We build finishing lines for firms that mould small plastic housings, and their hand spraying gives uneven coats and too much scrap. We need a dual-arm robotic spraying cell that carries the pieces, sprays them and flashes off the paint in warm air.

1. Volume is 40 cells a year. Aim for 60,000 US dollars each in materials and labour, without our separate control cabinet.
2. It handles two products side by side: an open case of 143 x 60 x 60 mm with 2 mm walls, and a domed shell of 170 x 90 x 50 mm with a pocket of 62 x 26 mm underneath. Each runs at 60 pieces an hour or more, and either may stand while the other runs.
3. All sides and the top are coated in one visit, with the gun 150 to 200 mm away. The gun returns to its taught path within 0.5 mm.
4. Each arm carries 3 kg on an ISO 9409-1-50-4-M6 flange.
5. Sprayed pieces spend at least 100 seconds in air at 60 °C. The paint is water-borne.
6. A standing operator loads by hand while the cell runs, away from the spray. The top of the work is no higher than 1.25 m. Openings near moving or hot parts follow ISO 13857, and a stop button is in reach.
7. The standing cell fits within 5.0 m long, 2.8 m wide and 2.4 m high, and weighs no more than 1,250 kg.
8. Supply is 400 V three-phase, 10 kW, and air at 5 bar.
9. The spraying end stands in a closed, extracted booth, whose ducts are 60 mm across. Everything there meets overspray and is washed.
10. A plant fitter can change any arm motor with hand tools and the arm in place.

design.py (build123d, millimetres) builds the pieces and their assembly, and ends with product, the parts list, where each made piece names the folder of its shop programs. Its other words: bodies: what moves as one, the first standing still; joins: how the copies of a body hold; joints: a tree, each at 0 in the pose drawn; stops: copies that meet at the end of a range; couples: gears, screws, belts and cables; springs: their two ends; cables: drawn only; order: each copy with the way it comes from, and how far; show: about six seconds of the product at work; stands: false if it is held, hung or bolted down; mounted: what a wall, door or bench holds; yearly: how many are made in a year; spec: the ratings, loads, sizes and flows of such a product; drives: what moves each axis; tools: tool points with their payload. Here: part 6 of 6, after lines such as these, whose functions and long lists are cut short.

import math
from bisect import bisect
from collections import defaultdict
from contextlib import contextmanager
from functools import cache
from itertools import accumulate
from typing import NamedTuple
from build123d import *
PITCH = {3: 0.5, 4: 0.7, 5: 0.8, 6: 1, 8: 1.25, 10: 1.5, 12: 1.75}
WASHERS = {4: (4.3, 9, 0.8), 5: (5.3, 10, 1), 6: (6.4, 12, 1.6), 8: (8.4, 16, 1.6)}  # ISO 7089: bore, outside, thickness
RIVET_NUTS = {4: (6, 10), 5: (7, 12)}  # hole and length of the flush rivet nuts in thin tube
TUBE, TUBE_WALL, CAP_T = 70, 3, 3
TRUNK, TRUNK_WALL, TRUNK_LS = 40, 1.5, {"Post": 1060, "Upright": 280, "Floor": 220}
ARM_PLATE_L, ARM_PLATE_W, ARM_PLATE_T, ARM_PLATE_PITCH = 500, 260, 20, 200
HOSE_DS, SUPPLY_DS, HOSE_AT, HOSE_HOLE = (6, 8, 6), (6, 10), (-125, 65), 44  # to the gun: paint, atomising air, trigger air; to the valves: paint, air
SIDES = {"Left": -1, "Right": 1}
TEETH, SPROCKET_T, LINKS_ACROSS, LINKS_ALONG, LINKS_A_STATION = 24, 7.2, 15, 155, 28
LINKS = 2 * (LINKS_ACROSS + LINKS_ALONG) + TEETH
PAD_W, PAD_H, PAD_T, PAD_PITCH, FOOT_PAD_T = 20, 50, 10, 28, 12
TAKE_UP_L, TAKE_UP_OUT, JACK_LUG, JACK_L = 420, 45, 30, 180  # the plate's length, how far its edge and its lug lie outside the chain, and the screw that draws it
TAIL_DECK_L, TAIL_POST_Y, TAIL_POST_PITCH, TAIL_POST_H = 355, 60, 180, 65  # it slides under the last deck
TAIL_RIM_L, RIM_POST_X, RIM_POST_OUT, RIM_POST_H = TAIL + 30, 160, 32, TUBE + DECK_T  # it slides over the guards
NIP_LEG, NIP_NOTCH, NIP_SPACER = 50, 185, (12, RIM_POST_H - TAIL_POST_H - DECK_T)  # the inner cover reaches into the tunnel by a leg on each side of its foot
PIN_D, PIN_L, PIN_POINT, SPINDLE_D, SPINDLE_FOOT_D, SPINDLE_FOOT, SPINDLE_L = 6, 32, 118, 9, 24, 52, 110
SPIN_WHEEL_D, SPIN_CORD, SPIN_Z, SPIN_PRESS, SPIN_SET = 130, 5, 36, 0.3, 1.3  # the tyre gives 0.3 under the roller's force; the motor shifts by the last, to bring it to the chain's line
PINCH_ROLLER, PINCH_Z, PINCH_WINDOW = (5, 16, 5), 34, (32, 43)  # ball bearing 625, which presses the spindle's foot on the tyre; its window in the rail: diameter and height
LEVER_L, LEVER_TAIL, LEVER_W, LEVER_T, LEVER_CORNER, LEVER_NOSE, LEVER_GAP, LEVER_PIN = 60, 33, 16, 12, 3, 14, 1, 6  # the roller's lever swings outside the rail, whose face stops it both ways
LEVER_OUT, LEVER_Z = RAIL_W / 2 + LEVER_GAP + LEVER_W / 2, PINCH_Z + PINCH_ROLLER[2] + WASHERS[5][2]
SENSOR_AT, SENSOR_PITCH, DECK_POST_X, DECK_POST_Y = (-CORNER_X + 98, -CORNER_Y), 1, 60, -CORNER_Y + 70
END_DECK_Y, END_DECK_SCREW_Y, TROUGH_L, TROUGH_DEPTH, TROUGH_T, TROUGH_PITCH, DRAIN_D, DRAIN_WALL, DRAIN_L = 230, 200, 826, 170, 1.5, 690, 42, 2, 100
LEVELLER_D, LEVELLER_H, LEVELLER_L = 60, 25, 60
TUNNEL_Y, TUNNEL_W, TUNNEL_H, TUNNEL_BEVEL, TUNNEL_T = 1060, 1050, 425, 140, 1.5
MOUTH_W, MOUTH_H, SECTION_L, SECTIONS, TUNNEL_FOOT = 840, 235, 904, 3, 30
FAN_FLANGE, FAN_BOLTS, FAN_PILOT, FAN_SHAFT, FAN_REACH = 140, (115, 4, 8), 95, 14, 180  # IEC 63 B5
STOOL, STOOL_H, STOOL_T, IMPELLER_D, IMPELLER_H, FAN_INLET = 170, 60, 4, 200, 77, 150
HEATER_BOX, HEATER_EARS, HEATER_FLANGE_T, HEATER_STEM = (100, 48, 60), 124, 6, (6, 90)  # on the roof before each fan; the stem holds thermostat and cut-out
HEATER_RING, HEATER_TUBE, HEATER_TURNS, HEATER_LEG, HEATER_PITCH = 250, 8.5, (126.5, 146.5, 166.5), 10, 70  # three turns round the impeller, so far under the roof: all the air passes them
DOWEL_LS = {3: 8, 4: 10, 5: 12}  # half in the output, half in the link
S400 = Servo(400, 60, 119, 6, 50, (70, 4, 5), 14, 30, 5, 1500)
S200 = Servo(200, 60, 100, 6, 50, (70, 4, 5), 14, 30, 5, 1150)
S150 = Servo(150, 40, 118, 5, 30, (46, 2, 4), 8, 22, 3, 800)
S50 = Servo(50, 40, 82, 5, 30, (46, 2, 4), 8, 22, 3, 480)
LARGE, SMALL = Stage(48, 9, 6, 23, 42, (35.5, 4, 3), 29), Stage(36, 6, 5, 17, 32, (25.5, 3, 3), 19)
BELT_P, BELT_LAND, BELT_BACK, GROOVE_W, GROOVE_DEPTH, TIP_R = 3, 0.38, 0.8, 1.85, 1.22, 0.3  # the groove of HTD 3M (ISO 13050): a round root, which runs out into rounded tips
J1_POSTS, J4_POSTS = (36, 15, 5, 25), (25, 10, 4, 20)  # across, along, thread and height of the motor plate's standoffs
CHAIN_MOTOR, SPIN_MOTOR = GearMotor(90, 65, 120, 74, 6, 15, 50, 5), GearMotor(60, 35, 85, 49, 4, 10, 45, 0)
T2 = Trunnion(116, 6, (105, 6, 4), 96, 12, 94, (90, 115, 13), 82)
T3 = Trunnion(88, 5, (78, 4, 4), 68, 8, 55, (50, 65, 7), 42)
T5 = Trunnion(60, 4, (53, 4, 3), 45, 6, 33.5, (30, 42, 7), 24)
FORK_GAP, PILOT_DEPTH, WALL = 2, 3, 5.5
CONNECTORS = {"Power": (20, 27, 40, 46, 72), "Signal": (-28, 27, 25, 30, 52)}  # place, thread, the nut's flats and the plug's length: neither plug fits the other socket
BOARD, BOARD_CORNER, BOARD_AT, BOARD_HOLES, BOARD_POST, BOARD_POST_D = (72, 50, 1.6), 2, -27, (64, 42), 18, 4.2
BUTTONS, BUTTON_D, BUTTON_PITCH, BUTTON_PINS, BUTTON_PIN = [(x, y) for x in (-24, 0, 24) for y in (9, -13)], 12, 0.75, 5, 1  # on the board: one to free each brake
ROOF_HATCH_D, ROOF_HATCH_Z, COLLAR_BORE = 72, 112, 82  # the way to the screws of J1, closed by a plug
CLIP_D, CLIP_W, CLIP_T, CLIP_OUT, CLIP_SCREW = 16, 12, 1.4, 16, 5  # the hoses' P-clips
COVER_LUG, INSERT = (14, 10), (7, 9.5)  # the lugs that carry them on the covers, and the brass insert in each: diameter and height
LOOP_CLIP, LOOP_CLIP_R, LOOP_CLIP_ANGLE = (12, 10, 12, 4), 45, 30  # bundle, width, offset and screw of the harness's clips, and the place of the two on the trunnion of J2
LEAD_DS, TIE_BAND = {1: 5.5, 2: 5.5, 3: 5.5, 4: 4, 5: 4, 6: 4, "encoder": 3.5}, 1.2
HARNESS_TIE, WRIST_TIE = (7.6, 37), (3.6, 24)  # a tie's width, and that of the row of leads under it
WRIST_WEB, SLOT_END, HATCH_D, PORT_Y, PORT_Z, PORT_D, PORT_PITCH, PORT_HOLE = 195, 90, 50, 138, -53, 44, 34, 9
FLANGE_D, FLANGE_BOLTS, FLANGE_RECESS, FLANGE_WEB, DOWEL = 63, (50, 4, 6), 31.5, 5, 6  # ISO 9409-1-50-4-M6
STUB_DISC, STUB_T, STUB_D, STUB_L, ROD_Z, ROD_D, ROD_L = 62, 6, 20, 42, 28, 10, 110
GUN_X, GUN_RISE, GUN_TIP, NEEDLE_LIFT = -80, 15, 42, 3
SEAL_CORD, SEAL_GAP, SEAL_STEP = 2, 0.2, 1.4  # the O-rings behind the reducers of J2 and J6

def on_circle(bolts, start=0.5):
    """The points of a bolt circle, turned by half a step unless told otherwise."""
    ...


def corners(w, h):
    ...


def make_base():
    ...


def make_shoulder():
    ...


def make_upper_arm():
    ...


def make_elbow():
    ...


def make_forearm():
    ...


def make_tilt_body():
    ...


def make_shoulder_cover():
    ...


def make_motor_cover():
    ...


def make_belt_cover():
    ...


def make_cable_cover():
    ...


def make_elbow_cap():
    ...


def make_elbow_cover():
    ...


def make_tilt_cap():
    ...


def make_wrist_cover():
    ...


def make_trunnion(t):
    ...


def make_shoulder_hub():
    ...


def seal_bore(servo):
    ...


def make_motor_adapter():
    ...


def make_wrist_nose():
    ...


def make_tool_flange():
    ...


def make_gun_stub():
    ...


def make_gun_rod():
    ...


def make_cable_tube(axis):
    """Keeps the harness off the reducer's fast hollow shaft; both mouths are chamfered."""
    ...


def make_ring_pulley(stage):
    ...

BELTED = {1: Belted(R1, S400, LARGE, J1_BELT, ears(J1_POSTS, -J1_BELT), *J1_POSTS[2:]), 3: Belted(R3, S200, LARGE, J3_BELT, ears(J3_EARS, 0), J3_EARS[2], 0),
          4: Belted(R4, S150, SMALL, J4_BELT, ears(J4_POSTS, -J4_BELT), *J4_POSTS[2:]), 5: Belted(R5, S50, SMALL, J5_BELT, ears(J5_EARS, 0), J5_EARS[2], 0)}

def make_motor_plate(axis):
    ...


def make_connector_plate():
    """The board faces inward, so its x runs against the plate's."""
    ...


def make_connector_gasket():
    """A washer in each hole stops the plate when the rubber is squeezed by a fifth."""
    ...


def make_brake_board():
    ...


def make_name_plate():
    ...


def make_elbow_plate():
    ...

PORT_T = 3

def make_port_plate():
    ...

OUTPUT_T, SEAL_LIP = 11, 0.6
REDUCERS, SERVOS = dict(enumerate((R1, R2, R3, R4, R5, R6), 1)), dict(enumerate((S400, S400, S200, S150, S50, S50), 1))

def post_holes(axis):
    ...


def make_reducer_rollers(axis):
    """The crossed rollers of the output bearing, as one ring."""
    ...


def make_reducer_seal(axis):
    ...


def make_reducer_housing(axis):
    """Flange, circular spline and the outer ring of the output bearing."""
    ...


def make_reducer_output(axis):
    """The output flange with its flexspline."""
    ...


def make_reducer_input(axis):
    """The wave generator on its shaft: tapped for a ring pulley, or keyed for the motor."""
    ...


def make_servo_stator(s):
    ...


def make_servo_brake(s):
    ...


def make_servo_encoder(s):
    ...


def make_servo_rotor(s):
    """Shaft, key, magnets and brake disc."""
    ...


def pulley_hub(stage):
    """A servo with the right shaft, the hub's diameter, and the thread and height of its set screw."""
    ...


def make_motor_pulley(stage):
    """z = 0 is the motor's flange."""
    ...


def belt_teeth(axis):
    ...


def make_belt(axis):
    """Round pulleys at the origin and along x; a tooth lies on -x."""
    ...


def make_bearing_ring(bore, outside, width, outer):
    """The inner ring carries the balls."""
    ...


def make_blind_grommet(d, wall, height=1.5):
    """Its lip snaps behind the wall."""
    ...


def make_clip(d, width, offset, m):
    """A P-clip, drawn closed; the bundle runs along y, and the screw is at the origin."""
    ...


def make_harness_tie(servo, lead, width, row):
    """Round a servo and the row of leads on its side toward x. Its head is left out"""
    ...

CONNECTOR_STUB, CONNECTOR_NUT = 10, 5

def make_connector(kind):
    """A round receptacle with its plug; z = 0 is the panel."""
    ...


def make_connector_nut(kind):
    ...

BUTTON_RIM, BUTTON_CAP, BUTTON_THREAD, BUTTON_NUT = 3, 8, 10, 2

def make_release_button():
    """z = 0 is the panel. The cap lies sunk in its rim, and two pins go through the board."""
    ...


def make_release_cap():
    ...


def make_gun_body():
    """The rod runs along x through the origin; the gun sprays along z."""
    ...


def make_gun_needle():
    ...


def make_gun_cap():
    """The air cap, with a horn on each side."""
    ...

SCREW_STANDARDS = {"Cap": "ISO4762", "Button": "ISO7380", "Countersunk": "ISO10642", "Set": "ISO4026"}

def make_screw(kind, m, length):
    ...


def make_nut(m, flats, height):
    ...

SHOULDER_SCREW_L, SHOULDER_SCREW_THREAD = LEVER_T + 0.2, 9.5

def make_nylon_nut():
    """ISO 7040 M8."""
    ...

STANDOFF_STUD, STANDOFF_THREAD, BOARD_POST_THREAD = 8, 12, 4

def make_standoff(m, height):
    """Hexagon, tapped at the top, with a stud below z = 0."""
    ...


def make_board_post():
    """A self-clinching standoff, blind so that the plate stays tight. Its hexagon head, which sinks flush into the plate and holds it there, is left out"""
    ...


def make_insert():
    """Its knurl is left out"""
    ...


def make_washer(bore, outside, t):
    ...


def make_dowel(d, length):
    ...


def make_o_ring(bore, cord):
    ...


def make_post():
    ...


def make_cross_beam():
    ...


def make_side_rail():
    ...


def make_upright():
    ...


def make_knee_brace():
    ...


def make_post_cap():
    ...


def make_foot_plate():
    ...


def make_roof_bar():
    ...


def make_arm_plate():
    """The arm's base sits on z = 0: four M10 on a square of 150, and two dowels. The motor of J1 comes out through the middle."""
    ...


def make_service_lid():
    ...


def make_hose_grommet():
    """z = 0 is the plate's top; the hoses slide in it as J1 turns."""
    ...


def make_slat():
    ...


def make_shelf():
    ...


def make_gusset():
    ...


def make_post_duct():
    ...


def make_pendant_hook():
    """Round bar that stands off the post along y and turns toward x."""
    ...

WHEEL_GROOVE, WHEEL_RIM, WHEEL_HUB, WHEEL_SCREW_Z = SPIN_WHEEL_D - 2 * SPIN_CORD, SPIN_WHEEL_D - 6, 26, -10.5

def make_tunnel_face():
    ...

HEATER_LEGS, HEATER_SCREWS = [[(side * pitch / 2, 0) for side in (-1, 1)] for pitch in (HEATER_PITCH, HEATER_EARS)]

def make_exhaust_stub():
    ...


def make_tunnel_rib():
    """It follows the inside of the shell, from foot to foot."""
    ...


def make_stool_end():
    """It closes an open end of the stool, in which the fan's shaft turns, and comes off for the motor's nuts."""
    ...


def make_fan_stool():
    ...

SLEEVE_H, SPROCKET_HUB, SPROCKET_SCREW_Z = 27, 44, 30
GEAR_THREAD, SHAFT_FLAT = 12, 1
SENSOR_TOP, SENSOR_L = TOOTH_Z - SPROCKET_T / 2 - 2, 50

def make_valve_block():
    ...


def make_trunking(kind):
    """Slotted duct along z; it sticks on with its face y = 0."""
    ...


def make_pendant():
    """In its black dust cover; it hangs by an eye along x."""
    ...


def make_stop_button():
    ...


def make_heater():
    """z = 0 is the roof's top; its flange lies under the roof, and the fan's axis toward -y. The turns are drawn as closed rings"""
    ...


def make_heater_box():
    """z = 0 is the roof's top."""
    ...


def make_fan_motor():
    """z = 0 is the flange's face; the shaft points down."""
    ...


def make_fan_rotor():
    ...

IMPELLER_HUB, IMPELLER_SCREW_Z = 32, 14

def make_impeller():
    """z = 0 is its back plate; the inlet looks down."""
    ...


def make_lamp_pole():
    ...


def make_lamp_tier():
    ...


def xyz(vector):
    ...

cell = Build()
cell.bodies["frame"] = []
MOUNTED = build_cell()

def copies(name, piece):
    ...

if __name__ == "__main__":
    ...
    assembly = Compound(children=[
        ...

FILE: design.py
        *copies("Tunnel rib", make_tunnel_rib()),  # Tunnel rib
        *copies("Fan stool", make_fan_stool()),  # Fan stool
        *copies("Exhaust stub", make_exhaust_stub()),  # Exhaust stub
        *copies("Heater", make_heater()),  # Heater
        *copies("Heater box", make_heater_box()),  # Heater box
        *copies("Tunnel face", make_tunnel_face()),  # Tunnel face
        *copies("Fan motor", make_fan_motor()),  # Fan motor
        *copies("Fan rotor", make_fan_rotor()),  # Fan rotor
        *copies("Nylon nut", make_nylon_nut()),  # Nylon nut
        *copies("Stool end", make_stool_end()),  # Stool end
        *copies("Impeller", make_impeller()),  # Impeller
        *copies("Lamp pole", make_lamp_pole()),  # Lamp pole
        *copies("Lamp green", make_lamp_tier()),  # Lamp green
        *copies("Lamp yellow", make_lamp_tier()),  # Lamp yellow
        *copies("Lamp red", make_lamp_tier()),  # Lamp red
        *copies("Post", make_post()),  # Post
        *copies("Foot plate", make_foot_plate()),  # Foot plate
        *copies("Post cap", make_post_cap()),  # Post cap
        *copies("Side rail", make_side_rail()),  # Side rail
        *copies("Cross beam", make_cross_beam()),  # Cross beam
        *copies("Upright", make_upright()),  # Upright
        *copies("Slat", make_slat()),  # Slat
        *copies("Roof bar", make_roof_bar()),  # Roof bar
        *copies("Knee brace", make_knee_brace()),  # Knee brace
        *copies("Post duct", make_post_duct()),  # Post duct
        *copies("Pendant hook", make_pendant_hook()),  # Pendant hook
        *copies("Shelf", make_shelf()),  # Shelf
        *copies("Gusset", make_gusset()),  # Gusset
        *copies("Upright trunking", make_trunking("Upright")),  # Upright trunking
        *copies("Post trunking", make_trunking("Post")),  # Post trunking
        *copies("Arm plate", make_arm_plate()),  # Arm plate
        *copies("Hose grommet", make_hose_grommet()),  # Hose grommet
        *copies("Service lid", make_service_lid()),  # Service lid
        *copies("Valve block", make_valve_block()),  # Valve block
        *copies("Floor trunking", make_trunking("Floor")),  # Floor trunking
        *copies("Base", make_base()),  # Base
        *copies("Dowel 6x20", make_dowel(DOWEL, 20)),  # Dowel 6x20
        *copies("J1 reducer housing", make_reducer_housing(1)),  # J1 reducer housing
        *copies("J1 reducer rollers", make_reducer_rollers(1)),  # J1 reducer rollers
        *copies("J1 reducer seal", make_reducer_seal(1)),  # J1 reducer seal
        *copies("J1 reducer output", make_reducer_output(1)),  # J1 reducer output
        *copies("J1 reducer input", make_reducer_input(1)),  # J1 reducer input
        *copies("Large ring pulley", make_ring_pulley(LARGE)),  # Large ring pulley
        *copies("J1 standoff", make_standoff(*J1_POSTS[2:])),  # J1 standoff
        *copies("J1 motor plate", make_motor_plate(1)),  # J1 motor plate
        *copies("400 W stator", make_servo_stator(S400)),  # 400 W stator
        *copies("400 W brake", make_servo_brake(S400)),  # 400 W brake
        *copies("400 W encoder", make_servo_encoder(S400)),  # 400 W encoder
        *copies("400 W rotor", make_servo_rotor(S400)),  # 400 W rotor
        *copies("Large motor pulley", make_motor_pulley(LARGE)),  # Large motor pulley
        *copies("J1 belt", make_belt(1)),  # J1 belt
        *copies("Connector gasket", make_connector_gasket()),  # Connector gasket
        *copies("Washer M4", make_washer(*WASHERS[4])),  # Washer M4
        *copies("Connector plate", make_connector_plate()),  # Connector plate
        *copies("Board post", make_board_post()),  # Board post
        *copies("Brake board", make_brake_board()),  # Brake board
        *copies("Power connector", make_connector("Power")),  # Power connector
        *copies("Signal connector", make_connector("Signal")),  # Signal connector
        *copies("Power connector nut", make_connector_nut("Power")),  # Power connector nut
        *copies("Signal connector nut", make_connector_nut("Signal")),  # Signal connector nut
        *copies("Release button", make_release_button()),  # Release button
        *copies("Release cap", make_release_cap()),  # Release cap
        *copies("Release nut", make_nut(BUTTON_D, BUTTON_D + 2, BUTTON_NUT)),  # Release nut
        *copies("Shoulder", make_shoulder()),  # Shoulder
        *copies("J1 cable tube", make_cable_tube(1)),  # J1 cable tube
        *copies("Name plate", make_name_plate()),  # Name plate
        *copies("Hose clip", make_clip(CLIP_D, CLIP_W, CLIP_OUT, CLIP_SCREW)),  # Hose clip
        *copies("Washer M5", make_washer(*WASHERS[5])),  # Washer M5
        *copies("Roof plug", make_blind_grommet(ROOF_HATCH_D, WALL)),  # Roof plug
        *copies("Upper arm", make_upper_arm()),  # Upper arm
        *copies("Motor adapter", make_motor_adapter()),  # Motor adapter
        *copies("J2 O-ring", make_o_ring(seal_bore(S400), SEAL_CORD)),  # J2 O-ring
        *copies("J2 reducer housing", make_reducer_housing(2)),  # J2 reducer housing
        *copies("J2 reducer rollers", make_reducer_rollers(2)),  # J2 reducer rollers
        *copies("J2 reducer seal", make_reducer_seal(2)),  # J2 reducer seal
        *copies("J2 reducer output", make_reducer_output(2)),  # J2 reducer output
        *copies("J2 reducer input", make_reducer_input(2)),  # J2 reducer input
        *copies("J2 bearing inner ring", make_bearing_ring(*T2.bearing, outer=False)),  # J2 bearing inner ring
        *copies("J2 bearing outer ring", make_bearing_ring(*T2.bearing, outer=True)),  # J2 bearing outer ring
        *copies("Shoulder hub", make_shoulder_hub()),  # Shoulder hub
        *copies("J2 trunnion", make_trunnion(T2)),  # J2 trunnion
        *copies("Harness clip", make_clip(*LOOP_CLIP)),  # Harness clip
        *copies("Harness tie", make_harness_tie(S400, LEAD_DS[3], *HARNESS_TIE)),  # Harness tie
        *copies("Wrist tie", make_harness_tie(S50, LEAD_DS[6], *WRIST_TIE)),  # Wrist tie
        *copies("Threaded insert", make_insert()),  # Threaded insert
        *copies("Shoulder cover", make_shoulder_cover()),  # Shoulder cover
        *copies("Motor cover", make_motor_cover()),  # Motor cover
        *copies("Elbow", make_elbow()),  # Elbow
        *copies("Elbow plate", make_elbow_plate()),  # Elbow plate
        *copies("J3 reducer housing", make_reducer_housing(3)),  # J3 reducer housing
        *copies("J3 reducer rollers", make_reducer_rollers(3)),  # J3 reducer rollers
        *copies("J3 reducer seal", make_reducer_seal(3)),  # J3 reducer seal
        *copies("J3 reducer output", make_reducer_output(3)),  # J3 reducer output
        *copies("J3 reducer input", make_reducer_input(3)),  # J3 reducer input
        *copies("J3 bearing inner ring", make_bearing_ring(*T3.bearing, outer=False)),  # J3 bearing inner ring
        *copies("J3 bearing outer ring", make_bearing_ring(*T3.bearing, outer=True)),  # J3 bearing outer ring
        *copies("J3 trunnion", make_trunnion(T3)),  # J3 trunnion
        *copies("J3 motor plate", make_motor_plate(3)),  # J3 motor plate
        *copies("200 W stator", make_servo_stator(S200)),  # 200 W stator
        *copies("200 W brake", make_servo_brake(S200)),  # 200 W brake
        *copies("200 W encoder", make_servo_encoder(S200)),  # 200 W encoder
        *copies("200 W rotor", make_servo_rotor(S200)),  # 200 W rotor
        *copies("J3 belt", make_belt(3)),  # J3 belt
        *copies("Cable cover", make_cable_cover()),  # Cable cover
        *copies("Belt cover", make_belt_cover()),  # Belt cover
        *copies("Elbow cap", make_elbow_cap()),  # Elbow cap
        *copies("J4 reducer housing", make_reducer_housing(4)),  # J4 reducer housing
        *copies("J4 reducer rollers", make_reducer_rollers(4)),  # J4 reducer rollers
        *copies("J4 reducer seal", make_reducer_seal(4)),  # J4 reducer seal
        *copies("J4 reducer output", make_reducer_output(4)),  # J4 reducer output
        *copies("J4 reducer input", make_reducer_input(4)),  # J4 reducer input
        *copies("Small ring pulley", make_ring_pulley(SMALL)),  # Small ring pulley
        *copies("J4 standoff", make_standoff(*J4_POSTS[2:])),  # J4 standoff
        *copies("J4 motor plate", make_motor_plate(4)),  # J4 motor plate
        *copies("150 W stator", make_servo_stator(S150)),  # 150 W stator
        *copies("150 W brake", make_servo_brake(S150)),  # 150 W brake
        *copies("150 W encoder", make_servo_encoder(S150)),  # 150 W encoder
        *copies("150 W rotor", make_servo_rotor(S150)),  # 150 W rotor
        *copies("50 W stator", make_servo_stator(S50)),  # 50 W stator
        *copies("50 W brake", make_servo_brake(S50)),  # 50 W brake
        *copies("50 W encoder", make_servo_encoder(S50)),  # 50 W encoder
        *copies("50 W rotor", make_servo_rotor(S50)),  # 50 W rotor
        *copies("Small motor pulley", make_motor_pulley(SMALL)),  # Small motor pulley
        *copies("J4 belt", make_belt(4)),  # J4 belt
        *copies("Elbow cover", make_elbow_cover()),  # Elbow cover
        *copies("Forearm", make_forearm()),  # Forearm
        *copies("J4 cable tube", make_cable_tube(4)),  # J4 cable tube
        *copies("Port plate", make_port_plate()),  # Port plate
        *copies("Port plug", make_blind_grommet(PORT_HOLE, PORT_T)),  # Port plug
        *copies("Hatch plug", make_blind_grommet(HATCH_D, WALL + 2)),  # Hatch plug
        *copies("Tilt body", make_tilt_body()),  # Tilt body
        *copies("J5 reducer housing", make_reducer_housing(5)),  # J5 reducer housing
        *copies("J5 reducer rollers", make_reducer_rollers(5)),  # J5 reducer rollers
        *copies("J5 reducer seal", make_reducer_seal(5)),  # J5 reducer seal
        *copies("J5 reducer output", make_reducer_output(5)),  # J5 reducer output
        *copies("J5 reducer input", make_reducer_input(5)),  # J5 reducer input
        *copies("J5 bearing inner ring", make_bearing_ring(*T5.bearing, outer=False)),  # J5 bearing inner ring
        *copies("J5 bearing outer ring", make_bearing_ring(*T5.bearing, outer=True)),  # J5 bearing outer ring
        *copies("J5 trunnion", make_trunnion(T5)),  # J5 trunnion
        *copies("J5 motor plate", make_motor_plate(5)),  # J5 motor plate
        *copies("J5 belt", make_belt(5)),  # J5 belt
        *copies("Wrist cover", make_wrist_cover()),  # Wrist cover
        *copies("Wrist nose", make_wrist_nose()),  # Wrist nose
        *copies("J6 O-ring", make_o_ring(seal_bore(S50), SEAL_CORD)),  # J6 O-ring
        *copies("J6 reducer housing", make_reducer_housing(6)),  # J6 reducer housing
        *copies("J6 reducer rollers", make_reducer_rollers(6)),  # J6 reducer rollers
        *copies("J6 reducer seal", make_reducer_seal(6)),  # J6 reducer seal
        *copies("J6 reducer output", make_reducer_output(6)),  # J6 reducer output
        *copies("J6 reducer input", make_reducer_input(6)),  # J6 reducer input
        *copies("Tilt cap", make_tilt_cap()),  # Tilt cap
        *copies("Tool flange", make_tool_flange()),  # Tool flange
        *copies("Dowel 6x12", make_dowel(DOWEL, 12)),  # Dowel 6x12
        *copies("Dowel 3x8", make_dowel(3, DOWEL_LS[3])),  # Dowel 3x8
        *copies("Dowel 4x10", make_dowel(4, DOWEL_LS[4])),  # Dowel 4x10
        *copies("Dowel 5x12", make_dowel(5, DOWEL_LS[5])),  # Dowel 5x12
        *copies("Gun stub", make_gun_stub()),  # Gun stub
        *copies("Gun rod", make_gun_rod()),  # Gun rod
        *copies("Gun body", make_gun_body()),  # Gun body
        *copies("Gun air cap", make_gun_cap()),  # Gun air cap
        *copies("Gun needle", make_gun_needle()),  # Gun needle
        *copies("Pendant", make_pendant()),  # Pendant
        *copies("Stop button", make_stop_button()),  # Stop button
        *copies("Button screw M3x6", make_screw("Button", 3, 6)),  # Button screw M3x6
        *copies("Button screw M3x8", make_screw("Button", 3, 8)),  # Button screw M3x8
        *copies("Button screw M3x12", make_screw("Button", 3, 12)),  # Button screw M3x12
        *copies("Button screw M3x16", make_screw("Button", 3, 16)),  # Button screw M3x16
        *copies("Button screw M4x8", make_screw("Button", 4, 8)),  # Button screw M4x8
        *copies("Button screw M4x10", make_screw("Button", 4, 10)),  # Button screw M4x10
        *copies("Button screw M5x10", make_screw("Button", 5, 10)),  # Button screw M5x10
        *copies("Button screw M5x12", make_screw("Button", 5, 12)),  # Button screw M5x12
        *copies("Button screw M5x16", make_screw("Button", 5, 16)),  # Button screw M5x16
        *copies("Button screw M6x12", make_screw("Button", 6, 12)),  # Button screw M6x12
        *copies("Button screw M6x16", make_screw("Button", 6, 16)),  # Button screw M6x16
        *copies("Button screw M6x20", make_screw("Button", 6, 20)),  # Button screw M6x20
        *copies("Button screw M8x12", make_screw("Button", 8, 12)),  # Button screw M8x12
        *copies("Cap screw M3x5", make_screw("Cap", 3, 5)),  # Cap screw M3x5
        *copies("Cap screw M3x8", make_screw("Cap", 3, 8)),  # Cap screw M3x8
        *copies("Cap screw M3x10", make_screw("Cap", 3, 10)),  # Cap screw M3x10
        *copies("Cap screw M3x12", make_screw("Cap", 3, 12)),  # Cap screw M3x12
        *copies("Cap screw M4x8", make_screw("Cap", 4, 8)),  # Cap screw M4x8
        *copies("Cap screw M4x10", make_screw("Cap", 4, 10)),  # Cap screw M4x10
        *copies("Cap screw M4x12", make_screw("Cap", 4, 12)),  # Cap screw M4x12
        *copies("Cap screw M4x14", make_screw("Cap", 4, 14)),  # Cap screw M4x14
        *copies("Cap screw M4x16", make_screw("Cap", 4, 16)),  # Cap screw M4x16
        *copies("Cap screw M4x20", make_screw("Cap", 4, 20)),  # Cap screw M4x20
        *copies("Cap screw M4x35", make_screw("Cap", 4, 35)),  # Cap screw M4x35
        *copies("Cap screw M5x12", make_screw("Cap", 5, 12)),  # Cap screw M5x12
        *copies("Cap screw M5x14", make_screw("Cap", 5, 14)),  # Cap screw M5x14
        *copies("Cap screw M5x16", make_screw("Cap", 5, 16)),  # Cap screw M5x16
        *copies("Cap screw M5x20", make_screw("Cap", 5, 20)),  # Cap screw M5x20
        *copies("Cap screw M5x25", make_screw("Cap", 5, 25)),  # Cap screw M5x25
        *copies("Cap screw M6x10", make_screw("Cap", 6, 10)),  # Cap screw M6x10
        *copies("Cap screw M6x12", make_screw("Cap", 6, 12)),  # Cap screw M6x12
        *copies("Cap screw M6x20", make_screw("Cap", 6, 20)),  # Cap screw M6x20
        *copies("Cap screw M8x25", make_screw("Cap", 8, 25)),  # Cap screw M8x25
        *copies("Cap screw M8x30", make_screw("Cap", 8, 30)),  # Cap screw M8x30
        *copies("Cap screw M10x30", make_screw("Cap", 10, 30)),  # Cap screw M10x30
        *copies("Cap screw M12x40", make_screw("Cap", 12, 40)),  # Cap screw M12x40
        *copies("Countersunk screw M5x16", make_screw("Countersunk", 5, 16)),  # Countersunk screw M5x16
        *copies("Set screw M3x5", make_screw("Set", 3, 5)),  # Set screw M3x5
        *copies("Set screw M4x8", make_screw("Set", 4, 8)),  # Set screw M4x8
        *copies("Set screw M5x8", make_screw("Set", 5, 8)),  # Set screw M5x8
        *copies("Set screw M6x10", make_screw("Set", 6, 10)),  # Set screw M6x10
        *copies("Set screw M6x12", make_screw("Set", 6, 12)),  # Set screw M6x12
    ])

# ---------------------------------------------------------------- the product
WHITE, ORANGE, BLACK, STAINLESS = "#e2e2df paint", "#c4451a paint", "#1b1b1d paint", "stainless steel"
S235, DC01, S304, A356, A6061, PA12 = "mild steel S235", "steel DC01", "stainless steel 304", "aluminium A356", "aluminium 6061-T6", "PA12"


def made(material, finish, *names):
    return {name: {"folder": name.lower().replace(" ", "_").replace("-", "_"), "material": material, "finish": finish} for name in names}


def bought(name, grams, material, finish, threads=(), **words):
    return {"bought": name, "grams": round(grams, 1), "material": material, "finish": finish, **({"threads": list(threads)} if threads else {}), **words}


def thread(m, start, end, male=False, pitch=None):
    return {"male": male, "d": m, "pitch": pitch or PITCH[m], "from": xyz(start), "to": xyz(end)}


def threads(m, points, z0, z1):
    return [thread(m, (u, v, z0), (u, v, z1)) for u, v in points]


def reducer_pieces(axis):
    r, b = REDUCERS[axis], BELTED.get(axis)
    back, drive = -r.depth - r.stub, "input on two ball bearings" if b else "keyed input"
    name = f"strain wave reducer size {r.size}, {r.build}, {r.out_z - back:g} long, {r.ratio}:1, {r.torque} N m continuous, {r.peak} peak, {drive}, crossed roller bearing"
    parts = {"housing": (0.6, "steel", "blackened steel", b and threads(b.thread, post_holes(axis), -r.depth, 10 - r.depth)), "rollers": (0.008, "bearing steel", "ground steel", ()),
             "seal": (0.002, "rubber NBR", "black rubber", ()), "output": (0.21, "steel", "ground steel", threads(r.out_bolts[2], on_circle(r.out_bolts), r.out_z, r.out_z - OUTPUT_T)),
             "input": (0.18, "steel", "ground steel", b and threads(b.stage.bolts[2], on_circle(b.stage.bolts), back, back + 7))}
    return {f"J{axis} reducer {part}": bought(name, share * r.grams, *rest) for part, (share, *rest) in parts.items()}


def servo_pieces(s):
    name = f"AC servo motor {s.watts} W, 200 V, {s.side} mm flange, with 24 V spring brake and 17 bit multi-turn encoder for a 3.6 V back-up cell"
    parts = {"stator": (0.55, "aluminium and copper", "black paint"), "rotor": (0.17, "steel", "ground steel"), "brake": (0.22, "steel", "dark grey paint"), "encoder": (0.06, "PBT", "#8c1d18 plastic")}
    return {f"{s.watts} W {part}": bought(name, share * s.grams, *rest) for part, (share, *rest) in parts.items()}


def pulley_piece(stage, grams):
    s, hub, m, z = pulley_hub(stage)
    return bought(f"timing pulley HTD 3M, {stage.teeth} teeth, {stage.width} mm belt, bore {s.shaft} with keyway", grams, "aluminium 6061", "aluminium", [thread(m, (0, hub / 2, z), (0, s.shaft / 2, z))])


def standoff_piece(m, height, grams):
    return bought(f"hexagon standoff M{m} x {height}, male and female", grams, "zinc steel", "zinc steel", [thread(m, (0, 0, 0), (0, 0, -STANDOFF_STUD), True), *threads(m, [(0, 0)], height, height - STANDOFF_THREAD)])

def gear_motor_pieces(piece, g, name, grams):
    return {f"{piece} motor": bought(name, 0.92 * grams, "aluminium and copper", "grey paint", threads(g.thread, corners(g.pitch, g.pitch), 0, -GEAR_THREAD)),
            f"{piece} motor shaft": bought(name, 0.08 * grams, "steel", "ground steel")}


def connector_pieces(kind, pins, grams):
    d = CONNECTORS[kind][2]
    return {f"{kind} connector": bought(f"round panel receptacle M{d} with O-ring, plug and cord grip, keyed, {pins}, IP67", grams, "zinc", "nickel", [thread(d, (0, 0, 0), (0, 0, -CONNECTOR_STUB), True, 1.5)]),
            f"{kind} connector nut": bought(f"lock nut M{d} x 1.5", 0.4 * d, "brass", "nickel", [thread(d, (0, 0, 0), (0, 0, CONNECTOR_NUT), pitch=1.5)])}


def screw_piece(name):
    kind, _, size = name.split()
    return {"bought": f"{SCREW_STANDARDS[kind]} {size}", "finish": STAINLESS if kind == "Button" else "blackened steel"}


GUN = "automatic spray gun with air cylinder, nozzle 1.0, 150 mL/min, 270 L/min of air at 3 bar"
FAN = "three-phase fan motor IEC 63 B5, 120 W, 400 V, 1400 rpm, with long shaft 14 x 180"
LAMP, IDLER = "stack light 24 V 3 W, three tiers, on a pole M12", f"idler sprocket C2040, {TEETH} teeth, with ball bearing and sleeve"
PENDANT_NAME = "teach pendant 24 V, with enabling switch and two-channel emergency stop, in a dust cover"
STOP_NAME = "emergency stop station 24 V, IP65, with two opening contacts and a cable gland"
HEATER_NAME = f"ring heater for a fan, 230 V 2000 W, 3.2 W/cm2, {HEATER_RING} across, with terminal box, thermostat 60 C and hand-reset thermal cut-out 90 C"
BUTTON_NAME = f"push button {BUTTON_D} mm, momentary, 36 V 2 A, IP67, with sunk cap and pins for a board"

PIECES = {
    **made(S235, WHITE, "Post", "Post cap", "Foot plate", "Cross beam", "Side rail", "Upright", "Knee brace", "Roof bar", "Arm plate", "Slat", "Shelf", "Gusset", "Post duct", "Pendant hook"),
    **made(S235, WHITE, "Service lid", "Earth boss", "Tunnel rib", "Exhaust stub"),
    **made(S235, WHITE, "Sill", "Head rail", "Leg", "Middle leg", "Stringer", "Foot pad", "Screw pad", "Long beam", "Left nose beam", "Right nose beam", "Inner kerb", "Outer kerb", "Plain kerb", "Bearer"),
    **made(S235, WHITE, "Nose plate", "Take-up plate", "Ledge", "Tie tab", "Tie plate", "Fan stool", "Tail beam", "Runner", "Jack lug", "Jack bush", "Stop plate"),
    **made(DC01, WHITE, "End panel", "Side panel", "Tunnel face", "Tunnel shell", "Stool end"),
    **made(S304, STAINLESS, "End deck", "Loop deck", "Centre deck", "Trough", "Trough end", "Drain", "Corner guard", "Guard rim", "Hatch", "Tunnel liner", "Spindle", "Tall fork", "Low fork", "Gun rod"),
    **made(S304, STAINLESS, "Tail deck", "Tail rim", "Nip cover", "Sensor arm", "Roller spring"),
    **made("acetal (POM)", "black plastic", "Long rail", "End rail", "Roller lever"),
    **made(A356, BLACK, "Base"),
    **made(A356, ORANGE, "Shoulder", "Upper arm", "Elbow", "Forearm", "Tilt body"),
    **made(PA12, ORANGE, "Shoulder cover", "Motor cover", "Belt cover", "Cable cover", "Elbow cover", "Wrist cover", "Tilt cap"),
    **made(PA12, BLACK, "Elbow cap"),
    **made(A6061, "aluminium", "Shoulder hub", "Motor adapter", "J2 trunnion", "J3 trunnion", "J5 trunnion", "Wrist nose", "Gun stub", "Large ring pulley", "Small ring pulley", "Spin wheel"),
    **made(A6061, "aluminium", "J1 cable tube", "J4 cable tube"),
    **made("aluminium 5052-H32", "aluminium", "Name plate", "Port plate", "Elbow plate"),
    **made("stainless steel 303", STAINLESS, "Tool flange"),
    **made(S235, "zinc steel", "J1 motor plate", "J3 motor plate", "J4 motor plate", "J5 motor plate", "Connector plate"),
    **made("rubber NBR", "black rubber", "Connector gasket"),
    **made("FR4", "green", "Brake board"),
    **{name: piece for axis in REDUCERS for name, piece in reducer_pieces(axis).items()},
    **servo_pieces(S400), **servo_pieces(S200), **servo_pieces(S150), **servo_pieces(S50),
    **{f"J{axis} belt": bought(f"timing belt HTD 3M, {b.stage.width} wide, endless, {belt_teeth(axis) * BELT_P} long", belt_teeth(axis) * b.stage.width / 150, "rubber", "black rubber", flexible=True) for axis, b in BELTED.items()},
    **{f"J{axis} bearing {ring} ring": bought("thin section ball bearing {} x {} x {}, sealed".format(*t.bearing), grams / 2, "bearing steel", "ground steel")
       for axis, t, grams in ((2, T2, 280), (3, T3, 52), (5, T5, 25)) for ring in ("inner", "outer")},
    **{f"Roller {ring} ring": bought("stainless ball bearing 625, {} x {} x {}, sealed".format(*PINCH_ROLLER), grams, "stainless steel 420", "ground steel") for ring, grams in (("inner", 2), ("outer", 3))},
    "Shoulder screw": bought(f"shoulder screw {LEVER_PIN} x {LEVER_T}, M5, ISO 7379, 12.9", 6.4, "alloy steel 12.9", "blackened steel", [thread(5, (0, 0, 0), (0, 0, -SHOULDER_SCREW_THREAD), True)]),
    "Large motor pulley": pulley_piece(LARGE, 62), "Small motor pulley": pulley_piece(SMALL, 25),
    "J1 standoff": standoff_piece(*J1_POSTS[2:], 10), "J4 standoff": standoff_piece(*J4_POSTS[2:], 6), "Deck post": standoff_piece(6, TUBE, 47),
    "Tail deck post": standoff_piece(6, TAIL_POST_H, 44), "Tail rim post": standoff_piece(6, RIM_POST_H, 48), "Lever post": standoff_piece(5, LEVER_Z, 16),
    "Nip spacer": bought("aluminium round spacer M6 x {1}, plain, outside {0}".format(*NIP_SPACER), 1.1, "aluminium 6061", "aluminium"),
    "J2 O-ring": {"bought": f"ORING {seal_bore(S400)}x{SEAL_CORD}"}, "J6 O-ring": {"bought": f"ORING {seal_bore(S50)}x{SEAL_CORD}"},
    "Spin tyre": bought(f"O-ring {WHEEL_GROOVE - 5} x {SPIN_CORD}, NBR 70, stretched onto {WHEEL_GROOVE}", 9, "rubber NBR", "black rubber"),
    **{name: bought(f"blind grommet for a hole of {d}", grams, "rubber NBR", "black rubber") for name, d, grams in (("Hatch plug", HATCH_D, 11), ("Roof plug", ROOF_HATCH_D, 18), ("Port plug", PORT_HOLE, 0.8))},
    "Hose grommet": bought(f"sleeve grommet for a hole of {HOSE_HOLE} in plate of {ARM_PLATE_T}", 22, "rubber NBR", "black rubber"),
    "Hose clip": bought(f"nylon P-clip {CLIP_D} mm, {CLIP_W} wide, M{CLIP_SCREW}", 1.6, "PA6", "white plastic"),
    "Threaded insert": bought(f"heat-set insert M{CLIP_SCREW} x {INSERT[1]}, knurled, outside {INSERT[0]}", 1.5, "brass", "brass", threads(CLIP_SCREW, [(0, 0)], 0, -INSERT[1])),
    "Harness clip": bought("nylon P-clip {} mm, {} wide, M{m}".format(*LOOP_CLIP, m=LOOP_CLIP[3]), 1, "PA6", "white plastic"),
    "Harness tie": bought(f"cable tie {HARNESS_TIE[0]} x 300, heat-stabilised", 2.5, "PA6", "black plastic", flexible=True),
    "Wrist tie": bought(f"cable tie {WRIST_TIE[0]} x 200, heat-stabilised", 0.8, "PA6", "black plastic", flexible=True),
    "Drain coupling": bought(f"flexible drain coupling {DRAIN_D}, a rubber sleeve with two stainless worm clips", 110, "rubber EPDM", "black rubber"),
    "Earth lug": bought("bare ring terminal 6 mm2, M6", 2.1, "copper, tinned", "tin"),
    **connector_pieces("Power", "18 pins of 400 V 13 A and earth, 7 apart", 380), **connector_pieces("Signal", "26 pins of 60 V 5 A", 130),
    "Release button": bought(BUTTON_NAME, 6, "stainless steel 303", STAINLESS, [thread(BUTTON_D, (0, 0, 0), (0, 0, -BUTTON_THREAD), True, BUTTON_PITCH)]), "Release cap": bought(BUTTON_NAME, 0.3, "PA6", "black plastic"),
    "Release nut": bought(f"lock nut M{BUTTON_D} x {BUTTON_PITCH}", 1, "brass", "nickel", [thread(BUTTON_D, (0, 0, 0), (0, 0, BUTTON_NUT), pitch=BUTTON_PITCH)]),
    **{f"Rivet nut M{m}": bought(f"flush rivet nut M{m}, knurled, {d} x {length}", 0.3 * m, "zinc steel", "zinc steel", threads(m, [(0, 0)], 0, -length)) for m, (d, length) in RIVET_NUTS.items()},
    "Board post": bought(f"blind press-in standoff M3, barrel {BOARD_POST_D}, {BOARD_POST} long", 1.7, "zinc steel", "zinc steel", threads(3, [(0, 0)], BOARD_POST, BOARD_POST - BOARD_POST_THREAD)),
    **{f"Washer M{m}": {"bought": f"ISO7089 M{m}"} for m in WASHERS}, "Wide washer": bought("heavy washer DIN7349 M4, 12 x 1.6, zinc steel", 1.2, "mild steel", "zinc steel"),
    "Thick washer": bought("heavy washer DIN7349 M8, 21 x 4, zinc steel", 9, "mild steel", "zinc steel"), "Jack screw": {"bought": f"ISO4017 M12x{JACK_L}"},
    "Lock nut": {"bought": "ISO4032 M12"}, "Sensor nut": {"bought": f"ISO4035 M12x{SENSOR_PITCH}"}, "Nylon nut": {"bought": "ISO7040 M8"},
    **{name: {"bought": f"ISO2338 {name.split()[1]}"} for name in cell.places if name.startswith("Dowel")},
    "Gun body": bought(GUN, 400, "brass", "brass", [thread(5, (0, -12, 0), (0, -ROD_D / 2, 0)), thread(24, (0, GUN_RISE, 26), (0, GUN_RISE, 20), True, 1)]),
    "Gun air cap": bought(GUN, 50, "brass", "brass", [thread(24, (0, 0, 21), (0, 0, 26), pitch=1)]), "Gun needle": bought(GUN, 25, "stainless steel 303", STAINLESS),
    "Valve block": bought("manifold with two solenoid valves 24 V 1.5 W, regulators for air and paint, push-in fittings and a cable gland", 420, "aluminium", "aluminium"),
    **gear_motor_pieces("Chain", CHAIN_MOTOR, "gear motor 90 W, 230 V, 90 mm in-line gearhead 150:1, 10 rpm, 20 N m", 4700),
    **gear_motor_pieces("Spin", SPIN_MOTOR, "gear motor 6 W, 230 V, 60 mm in-line gearhead 36:1, 37 rpm, 1 N m", 1100),
    **{f"{side} chain": bought(f"spindle chain C2040, endless, {LINKS} links, a stepped carrier pin {PIN_D} x {PIN_L} at every {LINKS_A_STATION}th", 4700, "steel", "blackened steel") for side in SIDES},
    "Idler wheel": bought(IDLER, 1700, "steel C45", "blackened steel"), "Idler sleeve": bought(IDLER, 80, "steel", "ground steel"),
    "Drive sprocket": bought(f"sprocket C2040, {TEETH} teeth, bore {CHAIN_MOTOR.shaft} with keyway, with hub", 1870, "steel C45", "blackened steel", [thread(6, (SPROCKET_HUB / 2, 0, SPROCKET_SCREW_Z), (CHAIN_MOTOR.shaft / 2 + 0.4 * CHAIN_MOTOR.key, 0, SPROCKET_SCREW_Z))]),
    "Tooth sensor": bought("inductive proximity sensor M12 x 1, 24 V, 4 mm", 25, "brass", "nickel", [thread(12, (0, 0, SENSOR_TOP), (0, 0, SENSOR_TOP - SENSOR_L + 10), True, SENSOR_PITCH)]),
    "Station sensor": bought("inductive proximity sensor M12 x 1, 24 V, flush (shielded), 4 mm on all metals", 25, "brass", "nickel", [thread(12, (0, 0, 0), (0, 0, 6 - SENSOR_L), True, SENSOR_PITCH)]),
    "Stop box": bought(STOP_NAME, 130, "PC", "yellow plastic"), "Stop mushroom": bought(STOP_NAME, 25, "PA6", "red plastic"),
    "Heater": bought(HEATER_NAME, 950, S304, STAINLESS, threads(5, HEATER_SCREWS, -TUNNEL_T, -TUNNEL_T - HEATER_FLANGE_T)), "Heater box": bought(HEATER_NAME, 450, "aluminium", "white paint"),
    "Levelling foot": bought(f"levelling foot M12 x {LEVELLER_L}, base {LEVELLER_D}, 500 kg", 190, "zinc steel", "zinc steel", [thread(12, (0, 0, LEVELLER_H), (0, 0, LEVELLER_H + LEVELLER_L), True)]),
    "Terminal box": bought("terminal box 300 x 120 x 75, IP65, with 19 cable glands, 54 terminals of 16 A and an earth bar", 1100, "ABS", "grey plastic"),
    **{f"{kind} trunking": bought(f"slotted wiring duct {TRUNK} x {TRUNK} with lid, self-adhesive, cut to {length}", 0.3 * length, "PVC", "#b9bcc0 plastic") for kind, length in TRUNK_LS.items()},
    "Pendant": bought(PENDANT_NAME, 1200, "ABS", "black plastic"), "Stop button": bought(PENDANT_NAME, 20, "PA6", "red plastic"),
    "Fan motor": bought(FAN, 3200, "aluminium and copper", "#55585e paint"), "Fan rotor": bought(FAN, 1300, "steel", "ground steel"),
    "Impeller": bought(f"centrifugal impeller {IMPELLER_D}, bore {FAN_SHAFT}", 470, "aluminium", "aluminium", [thread(6, (IMPELLER_HUB / 2, 0, IMPELLER_SCREW_Z), (FAN_SHAFT / 2, 0, IMPELLER_SCREW_Z))]),
    "Lamp pole": bought(LAMP, 220, "aluminium", "white paint", [thread(12, (0, 0, 0), (0, 0, 1 - FOOT_PAD_T), True)]),
    **{f"Lamp {colour}": bought(LAMP, 40, "PC", f"{colour} plastic") for colour in ("green", "yellow", "red")},
    "Work case": bought("moulded case, to be sprayed", 65, "ABS", "white plastic", prop=True), "Work shell": bought("moulded shell, to be sprayed", 45, "ABS", "white plastic", prop=True),
    **{name: screw_piece(name) for name in cell.places if " screw M" in name},
}


def both(left, right, spray, turns):
    arms = {f"{side} J{k}": angle for side, angles in zip(SIDES, (left, right)) for k, angle in enumerate(angles, 1)}
    return {"move": {**arms, **{f"{side} gun": NEEDLE_LIFT * spray for side in SIDES}, "Right spin wheel": 66 * turns, **{f"fan {k + 1}": 540 * turns for k in range(SECTIONS)}}, "seconds": 1.3}


product = {
    "name": "Twin-arm spraying cell",
    "yearly": 40,
    "pieces": PIECES,
    "bodies": dict(cell.bodies),
    # The welds are MIG fillets in steel and TIG seams in stainless. Every screw of the arms and every set screw gets medium thread locker.
    # Covers, lids and port plates close on liquid gasket, which isn't drawn
    "joins": cell.joins,
    "joints": cell.joints,
    "stops": cell.stops,
    "couples": cell.couples,
    "springs": cell.springs,
    "drives": cell.drives,
    "tools": cell.tools,
    # The controllers stand in a cabinet of their own, on 400 V three-phase, 13 kVA, with a main switch and a breaker for each drive and heater; it is left out. They cap both arms together at 1.5 kW of output.
    # Each arm, by the black cable and the power connector (13 A a pin): 200 V from six servo amplifiers, 2.8 A (8.4 peak) for J1 and J2, 1.6 A (4.8) for J3, 1.2 A (3.6) for J4, 0.6 A (1.8) for J5 and J6, and earth,
    #   which goes to the connector's shell, and so to the base, and to each motor. An orange lead takes power, earth and the brake's two cores to each motor: 4 x 0.5 and 2 x 0.2 mm2 for J1 to J3, 6 x 0.2 mm2 for the wrist, all in ETFE.
    # By the green cable and the signal connector: 5 V 1 A and the serial lines of the six encoders, with 3.6 V from the board's back-up cell (2600 mAh: over two years without mains); a screened green lead goes to each encoder.
    #   And the six spring brakes (24 V 0.25 A each), through the brake board in the base. Each amplifier switches its brake's high side, from a 24 V rail that runs through both contacts of the safety relay;
    #   the coils' low sides lie on ground, with a diode across each. So a stop closes every brake even if an output has shorted, and a core that chafes to ground or earth closes its own.
    #   Each button on the connector plate frees one brake, while it is held. The buttons have a 24 V core of their own (2 A fuse, lamp), which is dead unless a key switch in the controller is turned, with the drives off.
    # Each valve block: 24 V 0.13 A from the controller's outputs, by the grey lead; air at 5 bar by the blue hose, and paint from a pressure pot by the pale one.
    #   It sends paint at 0.8 bar, atomising air at 3 bar and trigger air at 5 bar through three pale hoses to the gun, whose needle opens and shuts the paint.
    # Terminal box, by the thick cable: 230 V 2.5 A for the two chain motors (by speed controllers that trip at rated torque) and the two spin motors, 400 V 1.5 A for the three fans,
    #   230 V 8.7 A from one phase for each of the three heaters, whose contactor closes only while the fans run, and earth for all ten;
    #   by the thin one: 24 V 0.3 A for the lamp, the two tooth sensors (which count the chain's travel) and the two station sensors (which stop it with a spindle at the wheel), and both channels of the rear stop button.
    #   The gantry and the conveyor's frame each have an earth screw and a 6 mm2 wire of their own.
    # Each pendant: 24 V 0.5 A by its own cable. The stop button on either, or the one at the rear, opens both channels of the safety relay: amplifiers and contactors drop out, the brakes close, and the trigger air is vented.
    # Gantry and front stand inside a closed, extracted booth, whose door switches lie in the same stop circuit. At the rear, where the work is loaded by hand, covers keep fingers from the sprockets.
    # The cell is not explosion-proof, and sprays water-borne paint.
    # Outside the arms, cables and hoses are tied to the frames, but the ties aren't drawn
    "cables": cell.cables,
    "order": cell.order,
    "show": [both((66, 14, -17, -5, 23, 20), (-8, 5, 10, -23, -13, -35), 1, 1), both((85, 7, -12, 22, 25, 70), (25, -10, 18, 23, -4, 35), 1, 2),
             both((54, 23, -16, -20, 5, 20), (4, 16, 14, 0, -38, -60), 1, 3), both((44, 12, -16, -27, 38, -30), (3, -15, 13, -12, 9, 20), 1, 4), both((0,) * 6, (0,) * 6, 0, 5)],
    "stands": False,
    "mounted": MOUNTED,  # the gantry is anchored by its foot plates; the conveyor only stands on its levelling feet
    "spec": {"grams": 1050000, "volts": 400, "watts": 10000, "flows": cell.flows, "mates": [["Tool flange-1", "PCD 50"]]},
}
